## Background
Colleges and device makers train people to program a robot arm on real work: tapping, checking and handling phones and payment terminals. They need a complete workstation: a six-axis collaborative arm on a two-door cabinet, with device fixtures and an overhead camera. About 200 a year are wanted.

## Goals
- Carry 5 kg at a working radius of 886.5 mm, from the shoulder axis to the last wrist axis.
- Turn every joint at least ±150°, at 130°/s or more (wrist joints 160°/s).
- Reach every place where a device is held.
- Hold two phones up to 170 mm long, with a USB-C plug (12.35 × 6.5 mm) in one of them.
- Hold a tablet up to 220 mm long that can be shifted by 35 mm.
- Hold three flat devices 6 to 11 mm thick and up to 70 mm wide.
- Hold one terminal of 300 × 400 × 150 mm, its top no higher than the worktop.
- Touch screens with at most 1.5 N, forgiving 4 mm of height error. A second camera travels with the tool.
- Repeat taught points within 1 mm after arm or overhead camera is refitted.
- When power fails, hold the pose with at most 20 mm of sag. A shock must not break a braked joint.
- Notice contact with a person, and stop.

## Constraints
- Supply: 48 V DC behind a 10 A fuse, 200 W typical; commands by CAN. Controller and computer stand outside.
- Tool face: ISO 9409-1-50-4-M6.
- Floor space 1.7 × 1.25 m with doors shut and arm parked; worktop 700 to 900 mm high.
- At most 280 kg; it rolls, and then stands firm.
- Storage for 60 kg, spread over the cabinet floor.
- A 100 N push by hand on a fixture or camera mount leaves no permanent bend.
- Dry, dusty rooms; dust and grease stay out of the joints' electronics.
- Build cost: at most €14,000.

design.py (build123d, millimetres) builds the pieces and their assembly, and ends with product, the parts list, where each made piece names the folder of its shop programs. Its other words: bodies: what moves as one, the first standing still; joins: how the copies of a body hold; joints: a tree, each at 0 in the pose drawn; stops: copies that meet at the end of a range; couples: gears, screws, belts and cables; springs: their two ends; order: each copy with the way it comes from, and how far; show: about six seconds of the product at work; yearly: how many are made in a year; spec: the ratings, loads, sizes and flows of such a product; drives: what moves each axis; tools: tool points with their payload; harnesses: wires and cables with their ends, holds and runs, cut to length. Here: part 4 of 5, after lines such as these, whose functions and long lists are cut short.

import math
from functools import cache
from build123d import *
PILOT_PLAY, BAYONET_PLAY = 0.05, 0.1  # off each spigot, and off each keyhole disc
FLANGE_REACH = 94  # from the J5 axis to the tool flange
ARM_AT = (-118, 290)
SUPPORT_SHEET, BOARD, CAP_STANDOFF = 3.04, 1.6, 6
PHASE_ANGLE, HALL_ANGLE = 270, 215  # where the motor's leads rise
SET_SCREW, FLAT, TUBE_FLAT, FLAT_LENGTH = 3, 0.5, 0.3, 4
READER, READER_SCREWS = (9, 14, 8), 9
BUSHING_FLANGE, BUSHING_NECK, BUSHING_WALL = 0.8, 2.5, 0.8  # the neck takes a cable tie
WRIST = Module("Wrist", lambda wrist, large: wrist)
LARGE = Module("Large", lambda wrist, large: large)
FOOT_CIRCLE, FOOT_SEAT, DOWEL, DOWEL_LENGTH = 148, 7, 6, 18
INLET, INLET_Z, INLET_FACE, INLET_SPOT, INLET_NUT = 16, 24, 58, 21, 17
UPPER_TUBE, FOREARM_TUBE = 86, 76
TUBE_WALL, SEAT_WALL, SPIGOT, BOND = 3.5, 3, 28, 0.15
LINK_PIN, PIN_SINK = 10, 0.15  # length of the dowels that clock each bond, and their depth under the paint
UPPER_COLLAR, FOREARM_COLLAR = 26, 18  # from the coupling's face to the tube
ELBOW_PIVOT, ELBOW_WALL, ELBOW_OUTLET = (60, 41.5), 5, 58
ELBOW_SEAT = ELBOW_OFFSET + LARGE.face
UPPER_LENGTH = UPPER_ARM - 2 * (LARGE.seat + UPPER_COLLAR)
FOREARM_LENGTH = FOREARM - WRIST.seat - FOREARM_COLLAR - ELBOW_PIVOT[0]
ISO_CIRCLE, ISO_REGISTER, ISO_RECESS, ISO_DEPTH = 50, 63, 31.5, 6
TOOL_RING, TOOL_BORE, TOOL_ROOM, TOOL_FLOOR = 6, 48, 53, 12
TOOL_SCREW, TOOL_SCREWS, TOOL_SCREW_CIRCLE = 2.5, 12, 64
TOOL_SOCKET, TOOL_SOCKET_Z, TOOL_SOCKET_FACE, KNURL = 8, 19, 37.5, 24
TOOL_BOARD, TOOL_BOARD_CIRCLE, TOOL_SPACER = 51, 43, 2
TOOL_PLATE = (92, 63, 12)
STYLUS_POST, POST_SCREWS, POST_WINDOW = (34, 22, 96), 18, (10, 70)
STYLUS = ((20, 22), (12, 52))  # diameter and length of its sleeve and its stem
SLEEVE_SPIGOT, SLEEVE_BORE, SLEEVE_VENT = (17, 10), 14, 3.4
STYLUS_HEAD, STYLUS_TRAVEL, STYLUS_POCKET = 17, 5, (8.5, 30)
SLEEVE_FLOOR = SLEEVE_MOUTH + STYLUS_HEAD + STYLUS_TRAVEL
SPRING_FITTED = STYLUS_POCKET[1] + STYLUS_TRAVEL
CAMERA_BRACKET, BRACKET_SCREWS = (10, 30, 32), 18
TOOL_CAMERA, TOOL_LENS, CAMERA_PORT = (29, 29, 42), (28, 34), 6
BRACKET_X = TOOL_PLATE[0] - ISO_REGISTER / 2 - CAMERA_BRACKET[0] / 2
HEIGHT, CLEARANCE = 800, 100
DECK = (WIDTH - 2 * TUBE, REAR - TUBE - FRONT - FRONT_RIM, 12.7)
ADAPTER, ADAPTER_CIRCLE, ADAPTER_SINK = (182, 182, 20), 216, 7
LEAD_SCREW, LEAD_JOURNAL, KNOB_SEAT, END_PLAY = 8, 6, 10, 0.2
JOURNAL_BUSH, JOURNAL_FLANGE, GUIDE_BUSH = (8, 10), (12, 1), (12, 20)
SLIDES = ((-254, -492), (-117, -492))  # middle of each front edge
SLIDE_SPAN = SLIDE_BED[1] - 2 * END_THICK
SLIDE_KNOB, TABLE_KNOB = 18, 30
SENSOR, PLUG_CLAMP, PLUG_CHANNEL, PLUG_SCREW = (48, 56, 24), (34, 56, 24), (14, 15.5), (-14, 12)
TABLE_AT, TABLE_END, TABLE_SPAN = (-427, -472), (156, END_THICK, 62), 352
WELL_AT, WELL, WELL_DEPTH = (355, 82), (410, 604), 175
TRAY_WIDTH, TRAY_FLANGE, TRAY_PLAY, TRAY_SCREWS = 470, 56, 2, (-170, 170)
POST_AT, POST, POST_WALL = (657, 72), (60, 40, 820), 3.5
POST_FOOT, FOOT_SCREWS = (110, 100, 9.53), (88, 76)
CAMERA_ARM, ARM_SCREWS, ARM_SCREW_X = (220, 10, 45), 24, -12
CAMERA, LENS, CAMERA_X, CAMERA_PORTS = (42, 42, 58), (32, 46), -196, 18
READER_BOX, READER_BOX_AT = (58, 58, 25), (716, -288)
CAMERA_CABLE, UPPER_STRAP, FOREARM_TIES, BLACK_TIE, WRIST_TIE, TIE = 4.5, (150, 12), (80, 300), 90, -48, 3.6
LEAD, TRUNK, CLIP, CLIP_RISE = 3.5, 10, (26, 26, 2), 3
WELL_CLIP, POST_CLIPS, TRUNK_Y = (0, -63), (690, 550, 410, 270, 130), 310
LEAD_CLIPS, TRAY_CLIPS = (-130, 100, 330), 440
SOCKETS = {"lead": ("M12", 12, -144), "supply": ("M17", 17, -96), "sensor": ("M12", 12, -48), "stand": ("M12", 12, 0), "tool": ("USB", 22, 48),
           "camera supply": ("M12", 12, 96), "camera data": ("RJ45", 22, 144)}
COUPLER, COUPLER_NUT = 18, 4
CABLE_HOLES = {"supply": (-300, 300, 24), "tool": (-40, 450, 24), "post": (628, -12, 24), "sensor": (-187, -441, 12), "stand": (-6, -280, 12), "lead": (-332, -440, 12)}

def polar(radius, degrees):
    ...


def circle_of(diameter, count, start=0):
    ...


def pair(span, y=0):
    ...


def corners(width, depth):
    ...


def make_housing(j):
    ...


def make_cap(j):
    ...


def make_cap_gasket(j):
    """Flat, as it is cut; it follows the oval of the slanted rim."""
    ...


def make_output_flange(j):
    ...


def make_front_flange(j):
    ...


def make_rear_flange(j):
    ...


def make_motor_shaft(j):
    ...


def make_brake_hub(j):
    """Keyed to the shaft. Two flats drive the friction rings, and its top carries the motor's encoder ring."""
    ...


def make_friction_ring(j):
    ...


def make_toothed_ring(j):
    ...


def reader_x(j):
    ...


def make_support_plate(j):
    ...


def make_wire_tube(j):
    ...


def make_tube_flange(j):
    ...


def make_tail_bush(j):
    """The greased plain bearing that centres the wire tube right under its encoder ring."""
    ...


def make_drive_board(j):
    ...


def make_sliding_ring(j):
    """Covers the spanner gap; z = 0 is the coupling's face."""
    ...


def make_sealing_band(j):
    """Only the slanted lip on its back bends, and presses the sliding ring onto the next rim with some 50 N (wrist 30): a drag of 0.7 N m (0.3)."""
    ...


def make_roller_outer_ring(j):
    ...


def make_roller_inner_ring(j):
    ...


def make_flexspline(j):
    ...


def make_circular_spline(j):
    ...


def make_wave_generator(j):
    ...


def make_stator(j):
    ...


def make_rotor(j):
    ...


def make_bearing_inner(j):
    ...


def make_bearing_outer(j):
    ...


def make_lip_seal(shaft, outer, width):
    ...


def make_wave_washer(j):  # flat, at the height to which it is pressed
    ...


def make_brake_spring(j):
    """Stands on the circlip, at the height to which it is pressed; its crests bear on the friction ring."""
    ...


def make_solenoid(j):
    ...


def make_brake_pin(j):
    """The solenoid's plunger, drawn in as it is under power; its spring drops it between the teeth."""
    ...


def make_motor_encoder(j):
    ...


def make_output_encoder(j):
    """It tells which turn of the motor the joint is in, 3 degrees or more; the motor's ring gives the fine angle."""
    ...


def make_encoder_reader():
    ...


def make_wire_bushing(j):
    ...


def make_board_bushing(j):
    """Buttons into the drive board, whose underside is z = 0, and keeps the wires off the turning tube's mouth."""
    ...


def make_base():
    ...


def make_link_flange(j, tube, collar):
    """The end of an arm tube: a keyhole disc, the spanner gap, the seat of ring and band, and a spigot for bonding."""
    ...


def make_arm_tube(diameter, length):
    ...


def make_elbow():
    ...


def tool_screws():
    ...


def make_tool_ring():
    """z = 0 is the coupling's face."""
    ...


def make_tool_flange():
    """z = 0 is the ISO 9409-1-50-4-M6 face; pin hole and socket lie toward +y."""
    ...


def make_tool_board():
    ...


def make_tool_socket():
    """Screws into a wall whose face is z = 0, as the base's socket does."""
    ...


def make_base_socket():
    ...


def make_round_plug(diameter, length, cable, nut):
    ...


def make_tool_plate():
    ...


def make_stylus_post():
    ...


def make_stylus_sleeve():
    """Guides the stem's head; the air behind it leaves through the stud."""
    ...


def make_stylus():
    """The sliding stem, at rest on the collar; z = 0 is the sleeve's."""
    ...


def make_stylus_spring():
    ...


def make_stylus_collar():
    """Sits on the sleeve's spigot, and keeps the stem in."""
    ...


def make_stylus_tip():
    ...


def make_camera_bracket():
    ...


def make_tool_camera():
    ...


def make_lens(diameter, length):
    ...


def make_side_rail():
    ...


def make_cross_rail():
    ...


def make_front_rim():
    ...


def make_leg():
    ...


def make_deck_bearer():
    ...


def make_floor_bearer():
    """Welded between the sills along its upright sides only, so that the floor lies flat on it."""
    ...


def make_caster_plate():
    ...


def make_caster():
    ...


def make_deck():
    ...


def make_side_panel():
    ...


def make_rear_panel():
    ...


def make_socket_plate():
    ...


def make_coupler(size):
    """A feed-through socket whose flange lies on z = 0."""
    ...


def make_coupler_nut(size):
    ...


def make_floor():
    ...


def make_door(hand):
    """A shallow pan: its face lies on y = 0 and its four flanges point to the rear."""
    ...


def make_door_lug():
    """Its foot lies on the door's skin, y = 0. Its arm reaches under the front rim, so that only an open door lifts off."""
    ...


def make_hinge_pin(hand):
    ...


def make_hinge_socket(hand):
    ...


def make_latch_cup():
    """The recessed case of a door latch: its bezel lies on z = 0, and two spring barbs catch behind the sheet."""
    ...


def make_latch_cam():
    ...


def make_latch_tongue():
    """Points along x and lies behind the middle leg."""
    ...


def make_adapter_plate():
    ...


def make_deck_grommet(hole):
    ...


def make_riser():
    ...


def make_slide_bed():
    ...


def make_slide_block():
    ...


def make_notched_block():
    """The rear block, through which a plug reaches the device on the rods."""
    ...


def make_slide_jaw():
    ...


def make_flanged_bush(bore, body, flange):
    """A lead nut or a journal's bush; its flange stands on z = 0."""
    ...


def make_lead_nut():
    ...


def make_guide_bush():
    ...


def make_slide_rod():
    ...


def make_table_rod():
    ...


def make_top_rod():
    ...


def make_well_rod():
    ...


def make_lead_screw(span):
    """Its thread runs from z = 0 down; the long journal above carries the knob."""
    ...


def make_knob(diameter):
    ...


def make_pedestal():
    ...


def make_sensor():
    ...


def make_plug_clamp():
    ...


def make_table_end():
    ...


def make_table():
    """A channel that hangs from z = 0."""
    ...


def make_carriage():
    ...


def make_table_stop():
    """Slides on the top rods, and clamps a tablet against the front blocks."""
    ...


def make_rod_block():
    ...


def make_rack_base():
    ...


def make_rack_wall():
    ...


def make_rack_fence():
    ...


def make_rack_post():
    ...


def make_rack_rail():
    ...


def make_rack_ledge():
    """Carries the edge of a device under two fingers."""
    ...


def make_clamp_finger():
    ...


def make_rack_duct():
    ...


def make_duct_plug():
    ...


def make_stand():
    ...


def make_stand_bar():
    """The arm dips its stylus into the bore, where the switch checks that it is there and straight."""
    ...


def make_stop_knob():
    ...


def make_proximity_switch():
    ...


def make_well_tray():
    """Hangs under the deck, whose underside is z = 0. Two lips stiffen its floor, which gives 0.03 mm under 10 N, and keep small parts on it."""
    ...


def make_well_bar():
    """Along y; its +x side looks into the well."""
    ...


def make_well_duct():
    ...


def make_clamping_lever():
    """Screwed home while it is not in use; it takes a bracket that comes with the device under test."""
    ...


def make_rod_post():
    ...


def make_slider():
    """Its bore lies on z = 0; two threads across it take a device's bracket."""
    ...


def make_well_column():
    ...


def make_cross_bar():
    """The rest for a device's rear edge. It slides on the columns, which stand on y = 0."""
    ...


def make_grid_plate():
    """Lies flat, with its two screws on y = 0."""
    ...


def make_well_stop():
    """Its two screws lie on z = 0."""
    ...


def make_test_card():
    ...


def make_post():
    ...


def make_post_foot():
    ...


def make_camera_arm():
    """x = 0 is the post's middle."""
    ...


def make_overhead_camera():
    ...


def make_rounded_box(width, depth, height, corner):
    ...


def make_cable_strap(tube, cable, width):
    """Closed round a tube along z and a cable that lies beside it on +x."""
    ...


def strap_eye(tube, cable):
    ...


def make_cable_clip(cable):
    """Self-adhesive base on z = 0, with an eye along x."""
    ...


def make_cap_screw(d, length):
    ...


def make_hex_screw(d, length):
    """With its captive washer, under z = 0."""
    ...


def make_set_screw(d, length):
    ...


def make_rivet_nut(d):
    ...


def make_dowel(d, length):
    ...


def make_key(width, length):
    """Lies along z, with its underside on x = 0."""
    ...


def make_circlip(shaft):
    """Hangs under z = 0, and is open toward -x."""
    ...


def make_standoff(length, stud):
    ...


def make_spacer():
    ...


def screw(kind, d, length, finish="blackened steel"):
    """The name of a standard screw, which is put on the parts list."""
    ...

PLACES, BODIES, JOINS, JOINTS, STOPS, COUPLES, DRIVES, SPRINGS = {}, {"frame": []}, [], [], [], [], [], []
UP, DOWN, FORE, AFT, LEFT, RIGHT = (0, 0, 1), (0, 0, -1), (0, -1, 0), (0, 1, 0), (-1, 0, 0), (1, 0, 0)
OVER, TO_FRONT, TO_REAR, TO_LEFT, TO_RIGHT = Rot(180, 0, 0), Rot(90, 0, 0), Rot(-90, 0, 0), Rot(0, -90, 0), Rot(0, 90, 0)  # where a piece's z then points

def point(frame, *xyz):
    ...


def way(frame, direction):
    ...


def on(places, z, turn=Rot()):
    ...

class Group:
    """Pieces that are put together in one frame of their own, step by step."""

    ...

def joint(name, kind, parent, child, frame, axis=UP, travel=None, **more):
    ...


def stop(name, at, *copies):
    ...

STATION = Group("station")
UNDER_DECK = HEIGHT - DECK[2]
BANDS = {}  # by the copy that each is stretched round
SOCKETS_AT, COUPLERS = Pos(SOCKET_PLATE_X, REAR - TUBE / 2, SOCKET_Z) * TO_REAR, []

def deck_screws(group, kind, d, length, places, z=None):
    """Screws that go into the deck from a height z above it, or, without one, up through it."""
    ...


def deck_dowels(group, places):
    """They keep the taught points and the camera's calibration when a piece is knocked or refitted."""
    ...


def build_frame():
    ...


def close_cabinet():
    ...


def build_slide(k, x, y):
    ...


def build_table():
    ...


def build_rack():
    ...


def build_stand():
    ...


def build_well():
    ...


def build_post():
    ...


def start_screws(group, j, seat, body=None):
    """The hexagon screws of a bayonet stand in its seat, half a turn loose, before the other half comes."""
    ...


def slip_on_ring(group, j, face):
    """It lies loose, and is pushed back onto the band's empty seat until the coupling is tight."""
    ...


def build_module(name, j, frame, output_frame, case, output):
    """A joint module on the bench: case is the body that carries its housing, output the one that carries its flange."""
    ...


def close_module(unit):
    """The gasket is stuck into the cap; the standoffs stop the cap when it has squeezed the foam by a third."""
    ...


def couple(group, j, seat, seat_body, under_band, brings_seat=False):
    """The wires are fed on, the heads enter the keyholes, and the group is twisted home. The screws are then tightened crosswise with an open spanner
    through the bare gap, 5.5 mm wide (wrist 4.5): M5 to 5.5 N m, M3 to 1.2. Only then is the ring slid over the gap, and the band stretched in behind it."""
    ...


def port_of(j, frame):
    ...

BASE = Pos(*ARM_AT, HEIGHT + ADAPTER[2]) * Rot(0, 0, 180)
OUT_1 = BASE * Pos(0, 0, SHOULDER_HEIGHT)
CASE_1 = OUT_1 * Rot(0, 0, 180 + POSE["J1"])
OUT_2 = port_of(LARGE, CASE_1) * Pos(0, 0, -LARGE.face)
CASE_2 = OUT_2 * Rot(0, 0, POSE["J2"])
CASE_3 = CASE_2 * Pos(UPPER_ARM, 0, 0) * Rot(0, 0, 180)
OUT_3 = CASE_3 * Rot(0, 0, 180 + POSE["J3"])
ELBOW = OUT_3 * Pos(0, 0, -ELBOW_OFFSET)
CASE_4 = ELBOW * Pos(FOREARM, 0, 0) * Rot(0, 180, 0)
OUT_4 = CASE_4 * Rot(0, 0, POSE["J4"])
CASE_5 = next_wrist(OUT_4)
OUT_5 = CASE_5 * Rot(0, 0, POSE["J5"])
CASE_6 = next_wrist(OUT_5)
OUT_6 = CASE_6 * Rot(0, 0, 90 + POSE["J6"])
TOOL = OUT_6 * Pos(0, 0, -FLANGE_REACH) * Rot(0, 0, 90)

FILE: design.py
def build_base():
    adapter = Group("adapter", Pos(*ARM_AT, HEIGHT) * Rot(0, 0, 45))
    deck_dowels(adapter, circle_of(FOOT_CIRCLE, 2, -45))
    plate = STATION.put("Adapter plate", adapter.frame)
    deck_screws(adapter, "Cap", 8, 25, circle_of(ADAPTER_CIRCLE, 4, 45), ADAPTER[2] - ADAPTER_SINK)
    for at in on(circle_of(FOOT_CIRCLE, 2, 90), -DOWEL_LENGTH / 2):
        STATION.put("Dowel", BASE * at, press=plate)
    STATION.put("Base", BASE)
    STATION.screws(screw("Cap", 8, 25), [BASE * at for at in on(circle_of(FOOT_CIRCLE, 4, 45), FOOT_SEAT)])
    inlet = BASE * Pos(INLET_FACE, 0, INLET_Z) * TO_RIGHT
    STATION.screws("Base socket", [inlet])
    STATION.screws("Base plug", [inlet * Pos(0, 0, 4)])
    start_screws(STATION, LARGE, OUT_1 * Pos(0, 0, LARGE.face))


def pin_bond(link, tube_end, diameter, spigot):
    """Two dowels go in while the glue is wet: they set the link's axes parallel, and would carry the joint's peak torque alone."""
    for side, facing in ((FORE, TO_FRONT), (AFT, TO_REAR)):
        link.put("Link pin", tube_end * Pos(0, 0, SPIGOT / 2) * facing * Pos(0, 0, diameter / 2 - PIN_SINK - LINK_PIN), way(tube_end, side), 30, press=spigot)


def build_links():
    upper, far = Group("upper arm link", port_of(LARGE, CASE_2), "upper arm"), port_of(LARGE, CASE_2).inverse() * port_of(LARGE, CASE_3)
    low = upper.put("Upper arm flange")
    tube = upper.put("Upper arm tube", Pos(0, 0, UPPER_COLLAR), glue=low)
    high = upper.put("Upper arm flange", far, glue=tube)
    upper.flanges = low, high
    for flange, face in zip(upper.flanges, (Location(), far)):
        pin_bond(upper, face * Pos(0, 0, UPPER_COLLAR), UPPER_TUBE, flange)
        slip_on_ring(upper, LARGE, face)
    fore, far = Group("forearm link", ELBOW, "forearm"), ELBOW.inverse() * port_of(WRIST, CASE_4)
    elbow = fore.put("Elbow")
    near = Pos(ELBOW_PIVOT[0], 0, 0) * TO_RIGHT
    tube = fore.put("Forearm tube", near, RIGHT, glue=elbow)
    fore.flange = fore.put("Forearm flange", far, RIGHT, glue=tube)
    pin_bond(fore, near, FOREARM_TUBE, elbow)
    pin_bond(fore, far * Pos(0, 0, FOREARM_COLLAR), FOREARM_TUBE, fore.flange)
    slip_on_ring(fore, WRIST, far)
    start_screws(fore, LARGE, Pos(0, 0, ELBOW_SEAT))
    return upper, fore


def build_tool_end():
    end, seat = Group("tool end", OUT_6 * Pos(0, 0, -FLANGE_REACH), "tool"), FLANGE_REACH + WRIST.face
    end.put("Tool flange")
    end.screws("Tool socket", [Pos(0, TOOL_SOCKET_FACE, TOOL_SOCKET_Z) * TO_REAR])
    end.screws("Board spacer", on(circle_of(TOOL_BOARD_CIRCLE, 2), TOOL_FLOOR))
    end.put("Tool board", Pos(0, 0, TOOL_FLOOR + TOOL_SPACER))
    end.screws(screw("Cap", 2.5, 8), on(circle_of(TOOL_BOARD_CIRCLE, 2), TOOL_FLOOR + TOOL_SPACER + BOARD))
    end.put("Tool ring", Pos(0, 0, seat))
    end.screws(screw("Sunk", TOOL_SCREW, 10, "zinc steel"), on(tool_screws(), seat))
    start_screws(end, WRIST, Pos(0, 0, seat))
    return end


STYLUS_END = -TOOL_PLATE[2] - STYLUS_POST[2] - STYLUS[0][1] - STYLUS[1][1]
TOOL_CAMERA_AT = Pos(BRACKET_X + (CAMERA_BRACKET[0] + TOOL_CAMERA[0]) / 2, 0, -TOOL_PLATE[2] - 1) * Rot(0, 0, 180)


def build_stylus():
    tool, under = Group("stylus", TOOL, "tool"), -TOOL_PLATE[2]
    plate = tool.put("Tool plate")
    tool.put("Tool dowel", Pos(ISO_CIRCLE / 2, 0, -5), press=plate)
    tool.put("Camera bracket", Pos(BRACKET_X, 0, under), DOWN)
    tool.screws(screw("Cap", 3, 14), on([(BRACKET_X, y) for y, _ in pair(BRACKET_SCREWS)], -3.5))
    tool.put("Tool camera", TOOL_CAMERA_AT, RIGHT)
    tool.put("Tool lens", TOOL_CAMERA_AT * Pos(0, 0, -TOOL_CAMERA[2]), DOWN)
    tool.screws(screw("Cap", 3, 14), [Pos(BRACKET_X - CAMERA_BRACKET[0] / 2, y, z) * TO_LEFT for y, z in pair(BRACKET_SCREWS, under + 8 - CAMERA_BRACKET[2])], travel=120)
    tool.put("Stylus post", Pos(0, 0, under), DOWN)
    tool.screws(screw("Cap", 4, 20), on(pair(POST_SCREWS), -1))
    foot, neck = Pos(0, 0, under - STYLUS_POST[2]), Pos(0, 0, STYLUS_END + STYLUS[1][1])
    seat = foot * Pos(0, 0, SLEEVE_FLOOR - SPRING_FITTED)
    sleeve = tool.put("Stylus sleeve", foot, DOWN)
    spring = tool.put("Stylus spring", seat, DOWN)
    stylus = tool.put("Stylus", foot, DOWN, body="stylus")
    collar = tool.put("Stylus collar", neck, DOWN)
    tool.screws("Collar screw", [neck * Pos(0, (SLEEVE_SPIGOT[0] - PILOT_PLAY) / 2 + 5, -SLEEVE_SPIGOT[1] / 2) * TO_REAR])
    tool.put("Stylus tip", Pos(0, 0, STYLUS_END), DOWN, body="stylus", press=stylus)
    joint("stylus", "slide", "tool", "stylus", TOOL * neck, UP, [0, STYLUS_TRAVEL])
    stop("stylus", 0, stylus, collar)
    stop("stylus", STYLUS_TRAVEL, stylus, sleeve)
    SPRINGS.append({"copy": spring, "from": ["stylus", point(TOOL * seat, 0, 0, 0)], "to": ["tool", point(TOOL * seat, 0, 0, SPRING_FITTED)]})
    STATION.take(tool, DOWN, 30)
    STATION.screws(screw("Cap", 6, 12), [TOOL * at for at in on(circle_of(ISO_CIRCLE, 4, 45), under + 6.5, OVER)], "tool", 220)


build_frame()
build_well()
SENSOR_AT, CLAMP_AT = (build_slide(k, *at) for k, at in enumerate(SLIDES, 1))
STATION.screws("Long thumb screw", [CLAMP_AT * Pos(PLUG_CLAMP[0] / 2 + 4, *PLUG_SCREW) * TO_RIGHT], travel=30)
build_table()
build_rack()
build_stand()
build_post()
build_base()
J1 = build_module("J1", LARGE, CASE_1, OUT_1, "shoulder", "frame")
J2 = build_module("J2", LARGE, CASE_2, OUT_2, "upper arm", "shoulder")
J3 = build_module("J3", LARGE, CASE_3, OUT_3, "upper arm", "forearm")
J4 = build_module("J4", WRIST, CASE_4, OUT_4, "forearm", "wrist 1")
J5 = build_module("J5", WRIST, CASE_5, OUT_5, "wrist 1", "wrist 2")
J6 = build_module("J6", WRIST, CASE_6, OUT_6, "wrist 2", "tool")
MODULES = (J1, J2, J3, J4, J5, J6)
UPPER_LINK, FORE_LINK = build_links()
COUPLED = [couple(J1, LARGE, OUT_1 * Pos(0, 0, LARGE.face), "frame", J1.gear),
           couple(J2, LARGE, port_of(LARGE, CASE_1), "shoulder", J2.gear),
           couple(UPPER_LINK, LARGE, port_of(LARGE, CASE_2), "upper arm", UPPER_LINK.flanges[0]),
           couple(J3, LARGE, port_of(LARGE, CASE_3), "upper arm", UPPER_LINK.flanges[1], True),
           couple(FORE_LINK, LARGE, OUT_3 * Pos(0, 0, LARGE.face), "forearm", J3.gear, True),
           couple(J4, WRIST, port_of(WRIST, CASE_4), "forearm", FORE_LINK.flange, True),
           couple(J5, WRIST, port_of(WRIST, CASE_5), "wrist 1", J4.gear, True),
           couple(J6, WRIST, port_of(WRIST, CASE_6), "wrist 2", J5.gear, True),
           couple(build_tool_end(), WRIST, OUT_6 * Pos(0, 0, WRIST.face), "tool", J6.gear, True)]
for unit in MODULES:
    close_module(unit)
build_stylus()

# ---------------------------------------------------------------- Wiring
#
# Supply rails
#   48 V   from the controller, 4.2 A typical, behind its 10 A time-lag fuse: arm cable, base socket, then the red and black pair from board to board;
#          each wrist board passes it on through a 3.15 A time-lag fuse, as the wires beyond J4 are thinner
#   12 V   on each drive board, from its step-down converter behind a 1 A fuse: gate drivers and brake solenoid (0.13 A)
#   5 V    on each drive board, 0.12 A of its regulator's 1 A: Hall sensors and encoder; 3.3 V from it for the processor, CAN and current amplifiers
#   24 V   on the tool board: 0.8 A for the tool socket; the processor sets it to 0, 12 or 24 V, and switches it off above 0.9 A;
#          the board's 3.3 V come from the bus by a second step-down converter
# Each joint
#   motor     three half bridges on its own board, J5, 10 A a phase and 20 A for seconds (large), or up to 4.4 A (wrist); Hall sensors on J6
#   encoders  both tracks through one reader, on J7
#   brake     low-side switch with a flyback diode, on J8; the spring drops the pin when the current fails
#   commands  CAN, the blue and white pair, ended by 120 ohms on the tool board
# The controller and its stop button are a unit of their own: a stop brakes the arm with its motors and then cuts the 48 V, so that all pins fall in.
# It also holds the mains side, the earth and the braking resistor; nothing in the station carries more than 48 V.
# Cameras and fixture sensors take 5, 12 and 24 V from the controller and the computer; all cables end at the socket plate.

HARNESSES = []
# Free lengths: of a module's phase, Hall, encoder and brake leads, and of the bus's power and CAN tails on a board
LEAD_LENGTHS = {LARGE: (32, 43, 45, 37), WRIST: (23, 32, 26, 23)}
SHAFT_TAILS, PORT_TAILS = {LARGE: (28, 31), WRIST: (19, 21)}, {LARGE: (26, 28), WRIST: (17, 18)}
TWIST_SLACK = 2
REACH, FUSED = "each plug reaches only its own socket", "FUSED>+48V"


def end_on(copy, by, frame, at, out, row=None, **more):
    return {"on": copy, "by": by, "at": point(frame, *at), "out": way(frame, out), **({"row": way(frame, row)} if row else {}), **more}


def socket(board, number, **more):
    return {"board": board, "ref": f"J{number}", **more}


def points(frame, *places):
    return [point(frame, *place) for place in places]

def wire_up(name, after, first, length, through, last, size, amps, colours, **holds):
    """Single wires from pin to like pin; colours are given by net."""
    HARNESSES.append({"name": name, "after": after, "ends": {"a": first, "b": last}, "holds": holds, "runs": [["a", length, *through, "b"]],
                      "wires": [[net, f"a.{pin}", f"b.{pin}", f"{size} {colour}", amps] for pin, (net, colour) in enumerate(colours.items(), 1)]})


def wire_module(unit):
    j, frame, name = unit.size, unit.frame, unit.name[:2]
    winding, coil_end = j.stack_z + j.stack + j.coil, j.plate_top + j.solenoid_length - 2
    (phases, halls, encoder, brake), rise = LEAD_LENGTHS[j], j.web_z + 0.5 - winding
    # Silicone glue on the outer wall of the rear flange's windows keeps the motor's leads off the brake's turning teeth
    phase_window, hall_window = ({"by": "glue", "on": unit.rear, "at": point(frame, *polar(j.lead_window + 2.5, angle), j.web_z), "along": way(frame, UP)} for angle in (PHASE_ANGLE, HALL_ANGLE))
    wire_up(f"{name} phases", unit.rear, end_on(unit.stator, "lead", frame, (0, -j.lead_radius - 0.5, winding), UP, RIGHT, pitch=2.1 if j is LARGE else 1.3),
            rise, ["window", phases - rise], socket(unit.board, 5, after=unit.board, fitted_in_place=True),
            "AWG16 PTFE" if j is LARGE else "AWG22 PTFE", j.amps, {"U": "yellow", "V": "green", "W": "blue"}, window=phase_window)
    wire_up(f"{name} Halls", unit.rear, end_on(unit.stator, "lead", frame, (*polar(j.lead_radius + 0.5, HALL_ANGLE), winding), UP, (*polar(1, HALL_ANGLE + 90), 0), pitch=0.85),
            rise, ["window", halls - rise], socket(unit.board, 6, after=unit.board, fitted_in_place=True), "AWG28 PTFE", 0.02,
            {"+5V": "red", "GND": "black", "HALL_U": "yellow", "HALL_V": "green", "HALL_W": "blue"}, window=hall_window)
    wire_up(f"{name} encoder", unit.board, end_on(unit.reader, "lead", frame, (reader_x(j), READER[1] / 2, j.plate_top + 6), AFT, RIGHT, pitch=0.85),
            encoder, points(frame, (reader_x(j), j.sensor_y - 7, j.board_z - 5)), socket(unit.board, 7), "AWG28 PTFE", 0.02,
            {"+5V": "red", "GND": "black", "CS": "white", "SCK": "yellow", "MISO": "green", "MOSI": "blue"})
    wire_up(f"{name} brake", unit.board, end_on(unit.solenoid, "lead", frame, (j.pin_radius, j.solenoid / 2, coil_end), AFT, RIGHT, pitch=0.85),
            brake, [], socket(unit.board, 8), "AWG28 PTFE", 0.13, {"+12V": "red", "BRAKE": "black"})


def hold(frame, at, along, **by):
    return {"at": point(frame, *at), "along": way(frame, along), **by}


def shaft_end(unit, **later):
    """An end of the bus: its power terminal and CAN plug, their lengths from the hold where the two pairs part, and the length from there to a second hold.
    Both bushings are tied shut with the joint at mid travel, so that the wires twist in the tube, and not at their terminals."""
    j, frame = unit.size, unit.frame
    high, low = j.board_z + BOARD + BUSHING_FLANGE, j.face - BUSHING_NECK / 2
    return {"plugs": (socket(unit.board, 1, out=way(frame, RIGHT), **later), socket(unit.board, 3, keyed=REACH, fitted_in_place=True, **later)), "tails": SHAFT_TAILS[j],
            "fork": hold(frame, (0, 0, high), DOWN, by=unit.grommet, **later), "length": round(high - low + TWIST_SLACK), "grip": hold(frame, (0, 0, low), DOWN, by=unit.bushing, **later)}


def port_end(unit, **later):
    """Silicone glue holds the wires in the notch of the wire way; they do not move there."""
    j, frame = unit.size, unit.frame
    high, low, ground = (j.board_z, j.plate_z - 3, unit.rear) if j is LARGE else (j.board_z - 2, j.plate_top + 2, unit.plate)
    return {"plugs": (socket(unit.board, 2, **later), socket(unit.board, 4, keyed=REACH, **later)), "tails": PORT_TAILS[j],
            "fork": hold(frame, (j.notch + 4.5, 0, high), DOWN), "length": round(high - low + 0.5, 1), "grip": hold(frame, (j.notch + 3.2, 0, low), DOWN, by="glue", on=ground, **later)}


def port_window(unit):
    return point(unit.frame, unit.size.seat - 2, 0, 6)


def wire_bus(name, after, first, length, through, last, size, amps, plus="+48V"):
    """The four wires between two boards. They are laid into one module on the bench, and fed on through each link and port before its coupling is closed."""
    ends, holds, pins, runs, trunk = {}, {}, [], [], []
    for side, end in zip("ab", (first, last)):
        trunk.append(f"grip {side}" if "grip" in end else side)
        if end is AT_INLET:
            ends[side] = end
            pins.append([f"{side}.{pin}" for pin in range(1, 5)])
            continue
        power, can = f"power {side}", f"CAN {side}"
        (ends[power], ends[can]), holds[side] = end["plugs"], end["fork"]
        runs += [[power, end["tails"][0], side], {"via": [can, end["tails"][1], side], "cover": "twisted"}]
        pins.append([f"{plug}.{pin}" for plug in (power, can) for pin in (1, 2)])
        if "grip" in end:
            holds[trunk[-1]] = end["grip"]
            runs.append({"via": [side, end["length"], trunk[-1]], "cover": "twisted"})
    runs.append({"via": [trunk[0], length, *through, trunk[1]], "cover": "twisted"})
    wires = ((plus, f"{size} silicone red", amps), ("GND", f"{size} silicone black", amps), ("CANH", "AWG26 PTFE white", 0.05), ("CANL", "AWG26 PTFE blue", 0.05))
    HARNESSES.append({"name": name, "after": after, "ends": ends, "holds": holds, "runs": runs, "wires": [[net, a, b, *wire] for (net, *wire), a, b in zip(wires, *pins)]})


for unit in MODULES:
    wire_module(unit)
TOOL_END = OUT_6 * Pos(0, 0, -FLANGE_REACH)
AT_INLET = end_on("Base socket-1", "lead", BASE, (INLET_FACE - 10, 0, INLET_Z), LEFT,
                  pins={str(pin): point(BASE, INLET_FACE - 10, y, INLET_Z + z) for pin, (y, z) in enumerate(corners(3.5, 3.5), 1)})
AT_TOOL = {"plugs": (socket("Tool board-1", 1), socket("Tool board-1", 2)), "tails": (17, 19), "fork": hold(TOOL_END, (0, 0, 28), UP)}
wire_bus("Base to J1", "Base socket-1", AT_INLET, 60, [], shaft_end(J1, after=COUPLED[0]), "AWG16", 10)
wire_bus("J1 to J2", J2.grommet, port_end(J1, after=COUPLED[1]), 54, [port_window(J1)], shaft_end(J2), "AWG16", 8)
wire_bus("Upper arm", J2.grommet, port_end(J2), 390, [port_window(J2), port_window(J3)], port_end(J3, after=COUPLED[3]), "AWG16", 6)
wire_bus("Forearm", J3.grommet, shaft_end(J3), 410, [*points(ELBOW, (16, 0, 12), (70, 0, 0)), port_window(J4)], port_end(J4, after=COUPLED[5]), "AWG16", 3)
wire_bus("J4 to J5", J4.grommet, shaft_end(J4), 44, [], port_end(J5, after=COUPLED[6]), "AWG22", 2.2, FUSED)
wire_bus("J5 to J6", J5.grommet, shaft_end(J5), 44, [], port_end(J6, after=COUPLED[7]), "AWG22", 1.4, FUSED)
wire_bus("J6 to tool", J6.grommet, shaft_end(J6), 4.8, [], AT_TOOL, "AWG24", 0.5, FUSED)
wire_up("Tool socket", "Tool board-1", end_on("Tool socket-1", "lead", TOOL_END, (0, TOOL_SOCKET_FACE - 8, TOOL_SOCKET_Z), FORE, LEFT, pitch=0.8), 17, [], socket("Tool board-1", 3, fitted_in_place=True),
        "AWG28 PTFE", 0.8, {"GND": "white", "TOOL": "brown", "IO0": "green", "IO1": "yellow", "IO2": "grey", "IO3": "pink", "AI0": "blue", "AI1": "red"})

# Cables outside the arm
TOP, POST_BASE = Pos(0, 0, HEIGHT), Pos(*POST_AT, HEIGHT)
CLIPS = {CAMERA_CABLE: "Cable clip", LEAD: "Lead clip", TRUNK: "Trunk clip"}


def wall_socket(name, plug, **more):
    return end_on(COUPLERS[list(SOCKETS).index(name)], plug, SOCKETS_AT, (SOCKETS[name][2], 0, -COUPLER), DOWN, keyed="by a marked sleeve", **more)


def through_deck(hole):
    x, y, _ = CABLE_HOLES[hole]
    return points(TOP, (x, y, 8), (x, y, -DECK[2] - 8))


def strap(piece, at, tube, diameter, body):
    name = STATION.place(piece, at, body)
    STATION.steps.append({"put": [name], "in_place": "tied"})
    JOINS.append([name, tube, "tie"])  # closed by its own ratchet or hooks
    return {"by": name, "at": point(at, strap_eye(diameter, CAMERA_CABLE), 0, 0), "along": way(at, UP)}


def clip(cable, at, ground, body=None, off=(0, 0, 20)):
    """It is brought from the open rear of the cabinet to a place that far off, and stuck on from there."""
    name = STATION.place(CLIPS[cable], at, body)
    STATION.steps.append({"put": [name], "path": [way(at, off), [0, 900, 0]]})
    JOINS.append([name, ground, "glue"])  # its own adhesive pad
    return {"by": name, "at": point(at, 0, 0, CLIP_RISE + cable / 2), "along": way(at, RIGHT)}


def deck_clips(x):
    return {name: clip(LEAD, Pos(x, y, UNDER_DECK) * Rot(0, 0, 90) * OVER, "Deck-1", off=(0, 0, 220)) for name, y in zip(("front", "middle", "rear"), LEAD_CLIPS)}


def lay_cable(name, kind, diameter, amps, holds, first, run, last):
    HARNESSES.append({"name": name, "after": STATION.steps[-1]["put"][0], "ends": {"a": first, "b": last}, "holds": holds, "runs": [["a", *run, "b"]],
                      "cables": [{"kind": f"black {kind}", "d": diameter, "from": "a", "to": "b", "amps": amps}]})


def lay_tool_camera():
    """J3 to J6 have a loop each, and the slack for J1 and J2 lies behind the well."""
    strap("Wrist tie", CASE_5 * Pos(0, 0, WRIST_TIE) * Rot(0, 0, 150), BANDS[J5.gear], WRIST.port + 0.4, "wrist 1")  # the cable runs past this tie
    holds = {name: strap("Forearm tie", ELBOW * Pos(x, 0, 0) * TO_RIGHT * Rot(0, 0, angle), "Forearm tube-1", FOREARM_TUBE, "forearm") for name, x, angle in zip(("elbow", "wrist"), FOREARM_TIES, (255, 215))}
    holds["black"] = strap("Black tie", ELBOW * Pos(BLACK_TIE, 0, 0) * TO_RIGHT * Rot(0, 0, 255), "Forearm tube-1", FOREARM_TUBE, "forearm")
    holds["upper"] = strap("Arm strap", CASE_2 * Pos(UPPER_STRAP[0], 0, 0) * TO_RIGHT * Rot(0, 0, 230), "Upper arm tube-1", UPPER_TUBE, "upper arm")
    holds["shoulder"] = clip(CAMERA_CABLE, CASE_2 * Pos(0, 0, LARGE.top), "Large cap-2", "upper arm")
    holds["cap"] = clip(CAMERA_CABLE, CASE_6 * Pos(0, 0, WRIST.top), "Wrist cap-3", "wrist 2")
    holds["neck"] = clip(CAMERA_CABLE, CASE_5 * Pos(0, 0, WRIST.top) * Rot(0, 0, 110), "Wrist cap-2", "wrist 1")
    holds["deck"] = clip(CAMERA_CABLE, TOP * Pos(*CABLE_HOLES["tool"][:2]) * Pos(70, 0), "Deck-1")
    lay_cable("Tool camera", "torsion-rated robot USB cable", CAMERA_CABLE, 0.5, holds, end_on("Tool camera-1", "USB-B", TOOL * TOOL_CAMERA_AT, (-CAMERA_PORT, 0, 0), UP),
              [260, *points(TOOL, (105, 2, 84), (85, 1, 160)), "cap",
               390, *points(ELBOW, (430, -62, 125), (410, -5, 180), (365, 15, 210), (318, -40, 180), (306, -42, 122)), "neck",
               375, *points(ELBOW, (306, 48, 86), (265, 78, 72), (238, 10, 66), (300, -55, 65), (372, -70, 55), (358, -38, 40)), "wrist", 216, "black", BLACK_TIE - FOREARM_TIES[0], "elbow",
               520, *points(CASE_2, (455, 15, -120), (425, -55, -114), (368, -105, -75), (298, -113, -30), (213, -75, 15)), "upper",
               185, point(CASE_2, 65, -8, 88), "shoulder", 940, *points(TOP, (60, 500, 30), (230, 505, 8), (400, 500, 8), (400, 440, 8), (220, 445, 6)), "deck",
               315, *through_deck("tool"), *points(TOP, (-60, 400, -70), (-100, 410, -80))], wall_socket("tool", "USB-A"))


def lay_overhead_camera():
    """Data and supply run side by side down the post, under the deck and across the well."""
    top = POST_BASE * Pos(CAMERA_X, -POST[1] / 2 - CAMERA_ARM[1] - CAMERA[1] / 2, POST_FOOT[2] + POST[2] + (CAMERA[2] - CAMERA_ARM[2]) / 2)
    post = {f"post {z}": clip(TRUNK, POST_BASE * Pos(POST[0] / 2, -5, z) * TO_RIGHT, "Post-1") for z in POST_CLIPS}
    tray = {name: clip(TRUNK, Pos(WELL_AT[0] + x, TRUNK_Y, HEIGHT - WELL_DEPTH), "Well tray-1", off=(x / 4, 0, 2)) for name, (x, _) in zip(("left", "right"), pair(TRAY_CLIPS))}
    forks = {"upper fork": {"at": point(POST_BASE, POST[0] / 2 + 10, -5, POST_CLIPS[0] + 50), "along": DOWN}, "lower fork": {"at": point(TOP, 40, TRUNK_Y, -160), "along": LEFT}}
    down_the_post = [stage for name in post for stage in (140.5, name)][1:]
    HARNESSES.append({"name": "Overhead camera", "after": tray["right"]["by"], "holds": {**post, **tray, **forks},
                      "ends": {"data": end_on("Overhead camera-1", "RJ45", top, (-CAMERA_PORTS / 2, 0, 0), UP), "computer": wall_socket("camera data", "RJ45"),
                               "supply": end_on("Overhead camera-1", "M8 4", top, (CAMERA_PORTS / 2, 0, 0), UP), "controller": wall_socket("camera supply", "M12 4")},
                      "runs": [["data", 550, *points(top, (50, 8, 130), (140, 25, 150), (235, 40, 90)), "upper fork"],
                               ["supply", 450, *points(top, (50, 8, 100), (130, 25, 115), (210, 40, 65)), "upper fork"],
                               ["upper fork", 51, *down_the_post, 650, point(POST_BASE, 15, -55, 55), *through_deck("post"), *points(TOP, (640, 100, -120), (650, 270, -160)), "right"],
                               {"via": ["right", 452, *points(TOP, (480, TRUNK_Y, -140), (383, TRUNK_Y, -127), (250, TRUNK_Y, -140)), "left"], "dressed": True},
                               ["left", 100, "lower fork", 230, "computer"], ["lower fork", 235, "controller"]],
                      "cables": [{"kind": "black Cat6 cable", "d": 5.5, "from": "data", "to": "computer", "amps": 0.1},
                                 {"kind": "black 4x0.25 cable", "d": 4.5, "from": "supply", "to": "controller", "amps": 0.3}]})


STATION.put("Cable clip", Pos(WELL_AT[0] + WELL_CLIP[0], WELL_AT[1] + WELL[1] / 2 + TRAY_PLAY, HEIGHT + WELL_CLIP[1]) * TO_FRONT, FORE, glue="Well tray-1")
lay_cable("Arm cable", "2x1.5 + 2x0.25 screened cable", 8, 10, {}, end_on("Base socket-1", "M17 4", BASE, (INLET_FACE + 50, 0, INLET_Z), RIGHT, drawn="Base plug-1"),
          [305, *through_deck("supply")], wall_socket("supply", "M17 4", fitted_in_place=True))
UNDER_THE_DECK = ["front", 233, "middle", 233, "rear"]
lay_cable("Sensor lead", "3x0.14 cable", LEAD, 0.1, deck_clips(CABLE_HOLES["sensor"][0]), end_on("Sensor-1", "lead", SENSOR_AT, (-10, SENSOR[1] / 2, 10), AFT),
          [1485, *points(TOP, (-300, -60, 20), (-319, 41, 2), (-318, 130, 2), (-240, 170, 2), (-172, 105, 2), (-176, -103, 2), (-186, -286, 2), (-187, -420, 30)),
           *through_deck("sensor"), *points(TOP, (-187, -425, -48), (-187, -370, -55)), *UNDER_THE_DECK, 165], wall_socket("sensor", "M12 4", fitted_in_place=True))
lay_cable("Switch lead", "3x0.14 cable", LEAD, 0.1, deck_clips(-60), end_on("Proximity switch-1", "lead", PLACES["Proximity switch"][0], (0, 0, 28), UP),
          [322, *points(TOP, (-42, -328, 62), (-22, -292, 30)), *through_deck("stand"), *UNDER_THE_DECK, 210, point(TOP, -85, 410, -65)], wall_socket("stand", "M12 4", fitted_in_place=True))
lay_cable("Device lead", "4x0.14 cable", LEAD, 0.5, deck_clips(CABLE_HOLES["lead"][0]), {"by": "open", "at": point(TOP, -679, -560, -286), "out": (0.8, 0, 0.6)},
          [878, *points(TOP, (-489, -560, -108), (-415, -556, -8), (-365, -515, 6), (-334, -462, 28)), *through_deck("lead"), *UNDER_THE_DECK, 165], wall_socket("lead", "M12 4", fitted_in_place=True))
lay_tool_camera()
lay_overhead_camera()
close_cabinet()

if __name__ == "__main__":
    assembly = Compound(children=[
        *[at * make_housing(LARGE) for at in PLACES["Large housing"]],  # Large housing
        *[at * make_cap(LARGE) for at in PLACES["Large cap"]],  # Large cap
        *[at * make_cap_gasket(LARGE) for at in PLACES["Large cap gasket"]],  # Large cap gasket
        *[at * make_output_flange(LARGE) for at in PLACES["Large output flange"]],  # Large output flange
        *[at * make_front_flange(LARGE) for at in PLACES["Large front flange"]],  # Large front flange
        *[at * make_rear_flange(LARGE) for at in PLACES["Large rear flange"]],  # Large rear flange
        *[at * make_motor_shaft(LARGE) for at in PLACES["Large motor shaft"]],  # Large motor shaft
        *[at * make_brake_hub(LARGE) for at in PLACES["Large brake hub"]],  # Large brake hub
        *[at * make_friction_ring(LARGE) for at in PLACES["Large friction ring"]],  # Large friction ring
        *[at * make_toothed_ring(LARGE) for at in PLACES["Large toothed ring"]],  # Large toothed ring
        *[at * make_support_plate(LARGE) for at in PLACES["Large support plate"]],  # Large support plate
        *[at * make_wire_tube(LARGE) for at in PLACES["Large wire tube"]],  # Large wire tube
        *[at * make_tube_flange(LARGE) for at in PLACES["Large tube flange"]],  # Large tube flange
        *[at * make_tail_bush(LARGE) for at in PLACES["Large tail bush"]],  # Large tail bush
        *[at * make_drive_board(LARGE) for at in PLACES["Large drive board"]],  # Large drive board
        *[at * make_sliding_ring(LARGE) for at in PLACES["Large sliding ring"]],  # Large sliding ring
        *[at * make_sealing_band(LARGE) for at in PLACES["Large sealing band"]],  # Large sealing band
        *[at * make_circular_spline(LARGE) for at in PLACES["Large circular spline"]],  # Large circular spline
        *[at * make_flexspline(LARGE) for at in PLACES["Large flexspline"]],  # Large flexspline
        *[at * make_wave_generator(LARGE) for at in PLACES["Large wave generator"]],  # Large wave generator
        *[at * make_roller_outer_ring(LARGE) for at in PLACES["Large roller outer ring"]],  # Large roller outer ring
        *[at * make_roller_inner_ring(LARGE) for at in PLACES["Large roller inner ring"]],  # Large roller inner ring
        *[at * make_lip_seal(LARGE.rollers, LARGE.rollers + 6, 3) for at in PLACES["Large output seal"]],  # Large output seal
        *[at * make_stator(LARGE) for at in PLACES["Large stator"]],  # Large stator
        *[at * make_rotor(LARGE) for at in PLACES["Large rotor"]],  # Large rotor
        *[at * make_bearing_inner(LARGE) for at in PLACES["Large bearing inner ring"]],  # Large bearing inner ring
        *[at * make_bearing_outer(LARGE) for at in PLACES["Large bearing outer ring"]],  # Large bearing outer ring
        *[at * make_lip_seal(LARGE.journal, LARGE.seal, LARGE.seal_width) for at in PLACES["Large shaft seal"]],  # Large shaft seal
        *[at * make_wave_washer(LARGE) for at in PLACES["Large wave washer"]],  # Large wave washer
        *[at * make_solenoid(LARGE) for at in PLACES["Large brake solenoid"]],  # Large brake solenoid
        *[at * make_brake_pin(LARGE) for at in PLACES["Large brake pin"]],  # Large brake pin
        *[at * make_motor_encoder(LARGE) for at in PLACES["Large motor encoder"]],  # Large motor encoder
        *[at * make_output_encoder(LARGE) for at in PLACES["Large output encoder"]],  # Large output encoder
        *[at * make_encoder_reader() for at in PLACES["Large encoder reader"]],  # Large encoder reader
        *[at * make_wire_bushing(LARGE) for at in PLACES["Large wire bushing"]],  # Large wire bushing
        *[at * make_board_bushing(LARGE) for at in PLACES["Large board bushing"]],  # Large board bushing
        *[at * make_standoff(LARGE.standoff, 8) for at in PLACES["Large standoff"]],  # Large standoff
        *[at * make_cap_screw(LARGE.gear_screw, LARGE.gear_screw_length) for at in PLACES["Large gear screw"]],  # Large gear screw
        *[at * make_cap_screw(LARGE.gear_screw, LARGE.output_screw_length) for at in PLACES["Large output screw"]],  # Large output screw
        *[at * make_cap_screw(LARGE.rear_screw, LARGE.rear_screw_length) for at in PLACES["Large rear screw"]],  # Large rear screw
        *[at * make_brake_spring(LARGE) for at in PLACES["Large brake spring"]],  # Large brake spring
        *[at * make_circlip(LARGE.hub) for at in PLACES["Large brake circlip"]],  # Large brake circlip
        *[at * make_circlip(LARGE.tail) for at in PLACES["Large shaft circlip"]],  # Large shaft circlip
        *[at * make_key(LARGE.key, LARGE.key_length) for at in PLACES["Large key"]],  # Large key
        *[at * make_hex_screw(LARGE.bolt, LARGE.bolt_length) for at in PLACES["Large coupling screw"]],  # Large coupling screw
        *[at * make_cap_screw(LARGE.locator, LARGE.locator_length) for at in PLACES["Large locating screw"]],  # Large locating screw
        *[at * make_housing(WRIST) for at in PLACES["Wrist housing"]],  # Wrist housing
        *[at * make_cap(WRIST) for at in PLACES["Wrist cap"]],  # Wrist cap
        *[at * make_cap_gasket(WRIST) for at in PLACES["Wrist cap gasket"]],  # Wrist cap gasket
        *[at * make_output_flange(WRIST) for at in PLACES["Wrist output flange"]],  # Wrist output flange
        *[at * make_front_flange(WRIST) for at in PLACES["Wrist front flange"]],  # Wrist front flange
        *[at * make_rear_flange(WRIST) for at in PLACES["Wrist rear flange"]],  # Wrist rear flange
        *[at * make_motor_shaft(WRIST) for at in PLACES["Wrist motor shaft"]],  # Wrist motor shaft
        *[at * make_brake_hub(WRIST) for at in PLACES["Wrist brake hub"]],  # Wrist brake hub
        *[at * make_friction_ring(WRIST) for at in PLACES["Wrist friction ring"]],  # Wrist friction ring
        *[at * make_toothed_ring(WRIST) for at in PLACES["Wrist toothed ring"]],  # Wrist toothed ring
        *[at * make_support_plate(WRIST) for at in PLACES["Wrist support plate"]],  # Wrist support plate
        *[at * make_wire_tube(WRIST) for at in PLACES["Wrist wire tube"]],  # Wrist wire tube
        *[at * make_tube_flange(WRIST) for at in PLACES["Wrist tube flange"]],  # Wrist tube flange
        *[at * make_tail_bush(WRIST) for at in PLACES["Wrist tail bush"]],  # Wrist tail bush
        *[at * make_drive_board(WRIST) for at in PLACES["Wrist drive board"]],  # Wrist drive board
        *[at * make_sliding_ring(WRIST) for at in PLACES["Wrist sliding ring"]],  # Wrist sliding ring
        *[at * make_sealing_band(WRIST) for at in PLACES["Wrist sealing band"]],  # Wrist sealing band
        *[at * make_circular_spline(WRIST) for at in PLACES["Wrist circular spline"]],  # Wrist circular spline
        *[at * make_flexspline(WRIST) for at in PLACES["Wrist flexspline"]],  # Wrist flexspline
        *[at * make_wave_generator(WRIST) for at in PLACES["Wrist wave generator"]],  # Wrist wave generator
        *[at * make_roller_outer_ring(WRIST) for at in PLACES["Wrist roller outer ring"]],  # Wrist roller outer ring
        *[at * make_roller_inner_ring(WRIST) for at in PLACES["Wrist roller inner ring"]],  # Wrist roller inner ring
        *[at * make_lip_seal(WRIST.rollers, WRIST.rollers + 6, 3) for at in PLACES["Wrist output seal"]],  # Wrist output seal
        *[at * make_stator(WRIST) for at in PLACES["Wrist stator"]],  # Wrist stator
        *[at * make_rotor(WRIST) for at in PLACES["Wrist rotor"]],  # Wrist rotor
        *[at * make_bearing_inner(WRIST) for at in PLACES["Wrist bearing inner ring"]],  # Wrist bearing inner ring
        *[at * make_bearing_outer(WRIST) for at in PLACES["Wrist bearing outer ring"]],  # Wrist bearing outer ring
        *[at * make_lip_seal(WRIST.journal, WRIST.seal, WRIST.seal_width) for at in PLACES["Wrist shaft seal"]],  # Wrist shaft seal
        *[at * make_wave_washer(WRIST) for at in PLACES["Wrist wave washer"]],  # Wrist wave washer
        *[at * make_solenoid(WRIST) for at in PLACES["Wrist brake solenoid"]],  # Wrist brake solenoid
        *[at * make_brake_pin(WRIST) for at in PLACES["Wrist brake pin"]],  # Wrist brake pin
        *[at * make_motor_encoder(WRIST) for at in PLACES["Wrist motor encoder"]],  # Wrist motor encoder
        *[at * make_output_encoder(WRIST) for at in PLACES["Wrist output encoder"]],  # Wrist output encoder
        *[at * make_encoder_reader() for at in PLACES["Wrist encoder reader"]],  # Wrist encoder reader
        *[at * make_wire_bushing(WRIST) for at in PLACES["Wrist wire bushing"]],  # Wrist wire bushing
        *[at * make_board_bushing(WRIST) for at in PLACES["Wrist board bushing"]],  # Wrist board bushing
        *[at * make_standoff(WRIST.standoff, 8) for at in PLACES["Wrist standoff"]],  # Wrist standoff
        *[at * make_cap_screw(WRIST.gear_screw, WRIST.gear_screw_length) for at in PLACES["Wrist gear screw"]],  # Wrist gear screw
        *[at * make_cap_screw(WRIST.gear_screw, WRIST.output_screw_length) for at in PLACES["Wrist output screw"]],  # Wrist output screw
        *[at * make_cap_screw(WRIST.rear_screw, WRIST.rear_screw_length) for at in PLACES["Wrist rear screw"]],  # Wrist rear screw
        *[at * make_brake_spring(WRIST) for at in PLACES["Wrist brake spring"]],  # Wrist brake spring
        *[at * make_circlip(WRIST.hub) for at in PLACES["Wrist brake circlip"]],  # Wrist brake circlip
        *[at * make_circlip(WRIST.tail) for at in PLACES["Wrist shaft circlip"]],  # Wrist shaft circlip
        *[at * make_key(WRIST.key, WRIST.key_length) for at in PLACES["Wrist key"]],  # Wrist key
        *[at * make_hex_screw(WRIST.bolt, WRIST.bolt_length) for at in PLACES["Wrist coupling screw"]],  # Wrist coupling screw
        *[at * make_cap_screw(WRIST.locator, WRIST.locator_length) for at in PLACES["Wrist locating screw"]],  # Wrist locating screw
        PLACES["Wrist tie"][0] * make_cable_strap(WRIST.port + 0.4, CAMERA_CABLE, TIE),  # Wrist tie-1
        *[at * make_standoff(CAP_STANDOFF, 6) for at in PLACES["Cap standoff"]],  # Cap standoff
        PLACES["Base"][0] * make_base(),  # Base-1
        PLACES["Upper arm tube"][0] * make_arm_tube(UPPER_TUBE, UPPER_LENGTH),  # Upper arm tube-1
        *[at * make_link_flange(LARGE, UPPER_TUBE, UPPER_COLLAR) for at in PLACES["Upper arm flange"]],  # Upper arm flange
        PLACES["Elbow"][0] * make_elbow(),  # Elbow-1
        PLACES["Forearm tube"][0] * make_arm_tube(FOREARM_TUBE, FOREARM_LENGTH),  # Forearm tube-1
        PLACES["Forearm flange"][0] * make_link_flange(WRIST, FOREARM_TUBE, FOREARM_COLLAR),  # Forearm flange-1
        PLACES["Tool ring"][0] * make_tool_ring(),  # Tool ring-1
        PLACES["Tool flange"][0] * make_tool_flange(),  # Tool flange-1
        PLACES["Tool board"][0] * make_tool_board(),  # Tool board-1
        *[at * make_spacer() for at in PLACES["Board spacer"]],  # Board spacer
        PLACES["Tool socket"][0] * make_tool_socket(),  # Tool socket-1
        PLACES["Base socket"][0] * make_base_socket(),  # Base socket-1
        PLACES["Base plug"][0] * make_round_plug(20, 46, 8, INLET_NUT),  # Base plug-1
        PLACES["Tool plate"][0] * make_tool_plate(),  # Tool plate-1
        PLACES["Stylus post"][0] * make_stylus_post(),  # Stylus post-1
        PLACES["Stylus sleeve"][0] * make_stylus_sleeve(),  # Stylus sleeve-1
        PLACES["Stylus"][0] * make_stylus(),  # Stylus-1
        PLACES["Stylus spring"][0] * make_stylus_spring(),  # Stylus spring-1
        PLACES["Stylus collar"][0] * make_stylus_collar(),  # Stylus collar-1
        PLACES["Stylus tip"][0] * make_stylus_tip(),  # Stylus tip-1
        PLACES["Camera bracket"][0] * make_camera_bracket(),  # Camera bracket-1
        PLACES["Tool camera"][0] * make_tool_camera(),  # Tool camera-1
        PLACES["Tool lens"][0] * make_lens(*TOOL_LENS),  # Tool lens-1
        *[at * make_side_rail() for at in PLACES["Side rail"]],  # Side rail
        *[at * make_cross_rail() for at in PLACES["Cross rail"]],  # Cross rail
        PLACES["Front rim"][0] * make_front_rim(),  # Front rim-1
        *[at * make_leg() for at in PLACES["Leg"]],  # Leg
        *[at * make_deck_bearer() for at in PLACES["Deck bearer"]],  # Deck bearer
        *[at * make_floor_bearer() for at in PLACES["Floor bearer"]],  # Floor bearer
        PLACES["Socket plate"][0] * make_socket_plate(),  # Socket plate-1
        PLACES["USB coupler"][0] * make_coupler(22),  # USB coupler-1
        PLACES["RJ45 coupler"][0] * make_coupler(22),  # RJ45 coupler-1
        PLACES["M17 coupler"][0] * make_coupler(17),  # M17 coupler-1
        *[at * make_coupler(12) for at in PLACES["M12 coupler"]],  # M12 coupler
        *[at * make_coupler_nut(22) for at in PLACES["Lock nut M22"]],  # Lock nut M22
        PLACES["Lock nut M17"][0] * make_coupler_nut(17),  # Lock nut M17-1
        *[at * make_coupler_nut(12) for at in PLACES["Lock nut M12"]],  # Lock nut M12
        *[at * make_caster_plate() for at in PLACES["Caster plate"]],  # Caster plate
        *[at * make_caster() for at in PLACES["Levelling caster"]],  # Levelling caster
        PLACES["Deck"][0] * make_deck(),  # Deck-1
        *[at * make_side_panel() for at in PLACES["Side panel"]],  # Side panel
        PLACES["Rear panel"][0] * make_rear_panel(),  # Rear panel-1
        PLACES["Floor sheet"][0] * make_floor(),  # Floor sheet-1
        PLACES["Left door"][0] * make_door(-1),  # Left door-1
        PLACES["Right door"][0] * make_door(1),  # Right door-1
        *[at * make_door_lug() for at in PLACES["Door lug"]],  # Door lug
        *[at * make_hinge_pin(-1) for at in PLACES["Left hinge pin"]],  # Left hinge pin
        *[at * make_hinge_socket(-1) for at in PLACES["Left hinge socket"]],  # Left hinge socket
        *[at * make_hinge_pin(1) for at in PLACES["Right hinge pin"]],  # Right hinge pin
        *[at * make_hinge_socket(1) for at in PLACES["Right hinge socket"]],  # Right hinge socket
        *[at * make_latch_cup() for at in PLACES["Latch cup"]],  # Latch cup
        *[at * make_latch_cam() for at in PLACES["Latch cam"]],  # Latch cam
        *[at * make_latch_tongue() for at in PLACES["Latch tongue"]],  # Latch tongue
        PLACES["Adapter plate"][0] * make_adapter_plate(),  # Adapter plate-1
        *[at * make_deck_grommet(24) for at in PLACES["Large grommet"]],  # Large grommet
        *[at * make_deck_grommet(12) for at in PLACES["Small grommet"]],  # Small grommet
        *[at * make_riser() for at in PLACES["Riser"]],  # Riser
        *[at * make_slide_bed() for at in PLACES["Slide bed"]],  # Slide bed
        *[at * make_slide_block() for at in PLACES["Slide block"]],  # Slide block
        *[at * make_notched_block() for at in PLACES["Notched block"]],  # Notched block
        *[at * make_slide_jaw() for at in PLACES["Slide jaw"]],  # Slide jaw
        *[at * make_slide_rod() for at in PLACES["Slide rod"]],  # Slide rod
        *[at * make_table_rod() for at in PLACES["Table rod"]],  # Table rod
        *[at * make_top_rod() for at in PLACES["Top rod"]],  # Top rod
        *[at * make_well_rod() for at in PLACES["Well rod"]],  # Well rod
        *[at * make_lead_screw(SLIDE_SPAN) for at in PLACES["Lead screw"]],  # Lead screw
        PLACES["Table screw"][0] * make_lead_screw(TABLE_SPAN),  # Table screw-1
        *[at * make_lead_nut() for at in PLACES["Lead nut"]],  # Lead nut
        *[at * make_flanged_bush(LEAD_JOURNAL, JOURNAL_BUSH, JOURNAL_FLANGE) for at in PLACES["Journal bush"]],  # Journal bush
        *[at * make_guide_bush() for at in PLACES["Guide bush"]],  # Guide bush
        *[at * make_knob(SLIDE_KNOB) for at in PLACES["Slide knob"]],  # Slide knob
        PLACES["Table knob"][0] * make_knob(TABLE_KNOB),  # Table knob-1
        *[at * make_pedestal() for at in PLACES["Pedestal"]],  # Pedestal
        PLACES["Sensor"][0] * make_sensor(),  # Sensor-1
        PLACES["Plug clamp"][0] * make_plug_clamp(),  # Plug clamp-1
        *[at * make_table_end() for at in PLACES["Table end"]],  # Table end
        PLACES["Table"][0] * make_table(),  # Table-1
        *[at * make_carriage() for at in PLACES["Carriage"]],  # Carriage
        *[at * make_rod_block() for at in PLACES["Rod block"]],  # Rod block
        PLACES["Table stop"][0] * make_table_stop(),  # Table stop-1
        PLACES["Rack base"][0] * make_rack_base(),  # Rack base-1
        PLACES["Rack wall"][0] * make_rack_wall(),  # Rack wall-1
        PLACES["Rack fence"][0] * make_rack_fence(),  # Rack fence-1
        PLACES["Rack rail"][0] * make_rack_rail(),  # Rack rail-1
        *[at * make_rack_post() for at in PLACES["Rack post"]],  # Rack post
        *[at * make_rack_ledge() for at in PLACES["Rack ledge"]],  # Rack ledge
        *[at * make_clamp_finger() for at in PLACES["Clamp finger"]],  # Clamp finger
        PLACES["Rack duct"][0] * make_rack_duct(),  # Rack duct-1
        *[at * make_duct_plug() for at in PLACES["Duct plug"]],  # Duct plug
        PLACES["Stand"][0] * make_stand(),  # Stand-1
        PLACES["Stand bar"][0] * make_stand_bar(),  # Stand bar-1
        *[at * make_stop_knob() for at in PLACES["Stop knob"]],  # Stop knob
        PLACES["Proximity switch"][0] * make_proximity_switch(),  # Proximity switch-1
        PLACES["Well tray"][0] * make_well_tray(),  # Well tray-1
        PLACES["Well bar"][0] * make_well_bar(),  # Well bar-1
        PLACES["Well duct"][0] * make_well_duct(),  # Well duct-1
        PLACES["Clamping lever"][0] * make_clamping_lever(),  # Clamping lever-1
        *[at * make_rod_post() for at in PLACES["Rod post"]],  # Rod post
        *[at * make_slider() for at in PLACES["Slider"]],  # Slider
        *[at * make_well_column() for at in PLACES["Well column"]],  # Well column
        PLACES["Cross bar"][0] * make_cross_bar(),  # Cross bar-1
        PLACES["Grid plate"][0] * make_grid_plate(),  # Grid plate-1
        PLACES["Well stop"][0] * make_well_stop(),  # Well stop-1
        PLACES["Test card"][0] * make_test_card(),  # Test card-1
        PLACES["Post"][0] * make_post(),  # Post-1
        PLACES["Post foot"][0] * make_post_foot(),  # Post foot-1
        PLACES["Camera arm"][0] * make_camera_arm(),  # Camera arm-1
        PLACES["Overhead camera"][0] * make_overhead_camera(),  # Overhead camera-1
        PLACES["Overhead lens"][0] * make_lens(*LENS),  # Overhead lens-1
        PLACES["Test device"][0] * make_rounded_box(*READER_BOX[:2], READER_BOX[2] - 2, 4),  # Test device-1
        PLACES["Test device screen"][0] * make_rounded_box(*READER_BOX[:2], 2, 4),  # Test device screen-1

        PLACES["Arm strap"][0] * make_cable_strap(UPPER_TUBE, CAMERA_CABLE, UPPER_STRAP[1]),  # Arm strap-1
        *[at * make_cable_strap(FOREARM_TUBE, CAMERA_CABLE, TIE) for at in PLACES["Forearm tie"]],  # Forearm tie
        PLACES["Black tie"][0] * make_cable_strap(FOREARM_TUBE, CAMERA_CABLE, TIE),  # Black tie-1
        *[at * make_cable_clip(CAMERA_CABLE) for at in PLACES["Cable clip"]],  # Cable clip
        *[at * make_cable_clip(LEAD) for at in PLACES["Lead clip"]],  # Lead clip
        *[at * make_cable_clip(TRUNK) for at in PLACES["Trunk clip"]],  # Trunk clip
        *[at * make_rivet_nut(5) for at in PLACES["Rivet nut M5"]],  # Rivet nut M5
        *[at * make_rivet_nut(6) for at in PLACES["Rivet nut M6"]],  # Rivet nut M6
        *[at * make_dowel(DOWEL, DOWEL_LENGTH) for at in PLACES["Dowel"]],  # Dowel
        *[at * make_dowel(DOWEL, LINK_PIN) for at in PLACES["Link pin"]],  # Link pin
        PLACES["Tool dowel"][0] * make_dowel(DOWEL, 10),  # Tool dowel-1
        *[at * make_set_screw(SET_SCREW, 3) for at in PLACES["Set screw"]],  # Set screw
        PLACES["Collar screw"][0] * make_set_screw(SET_SCREW, 5),  # Collar screw-1
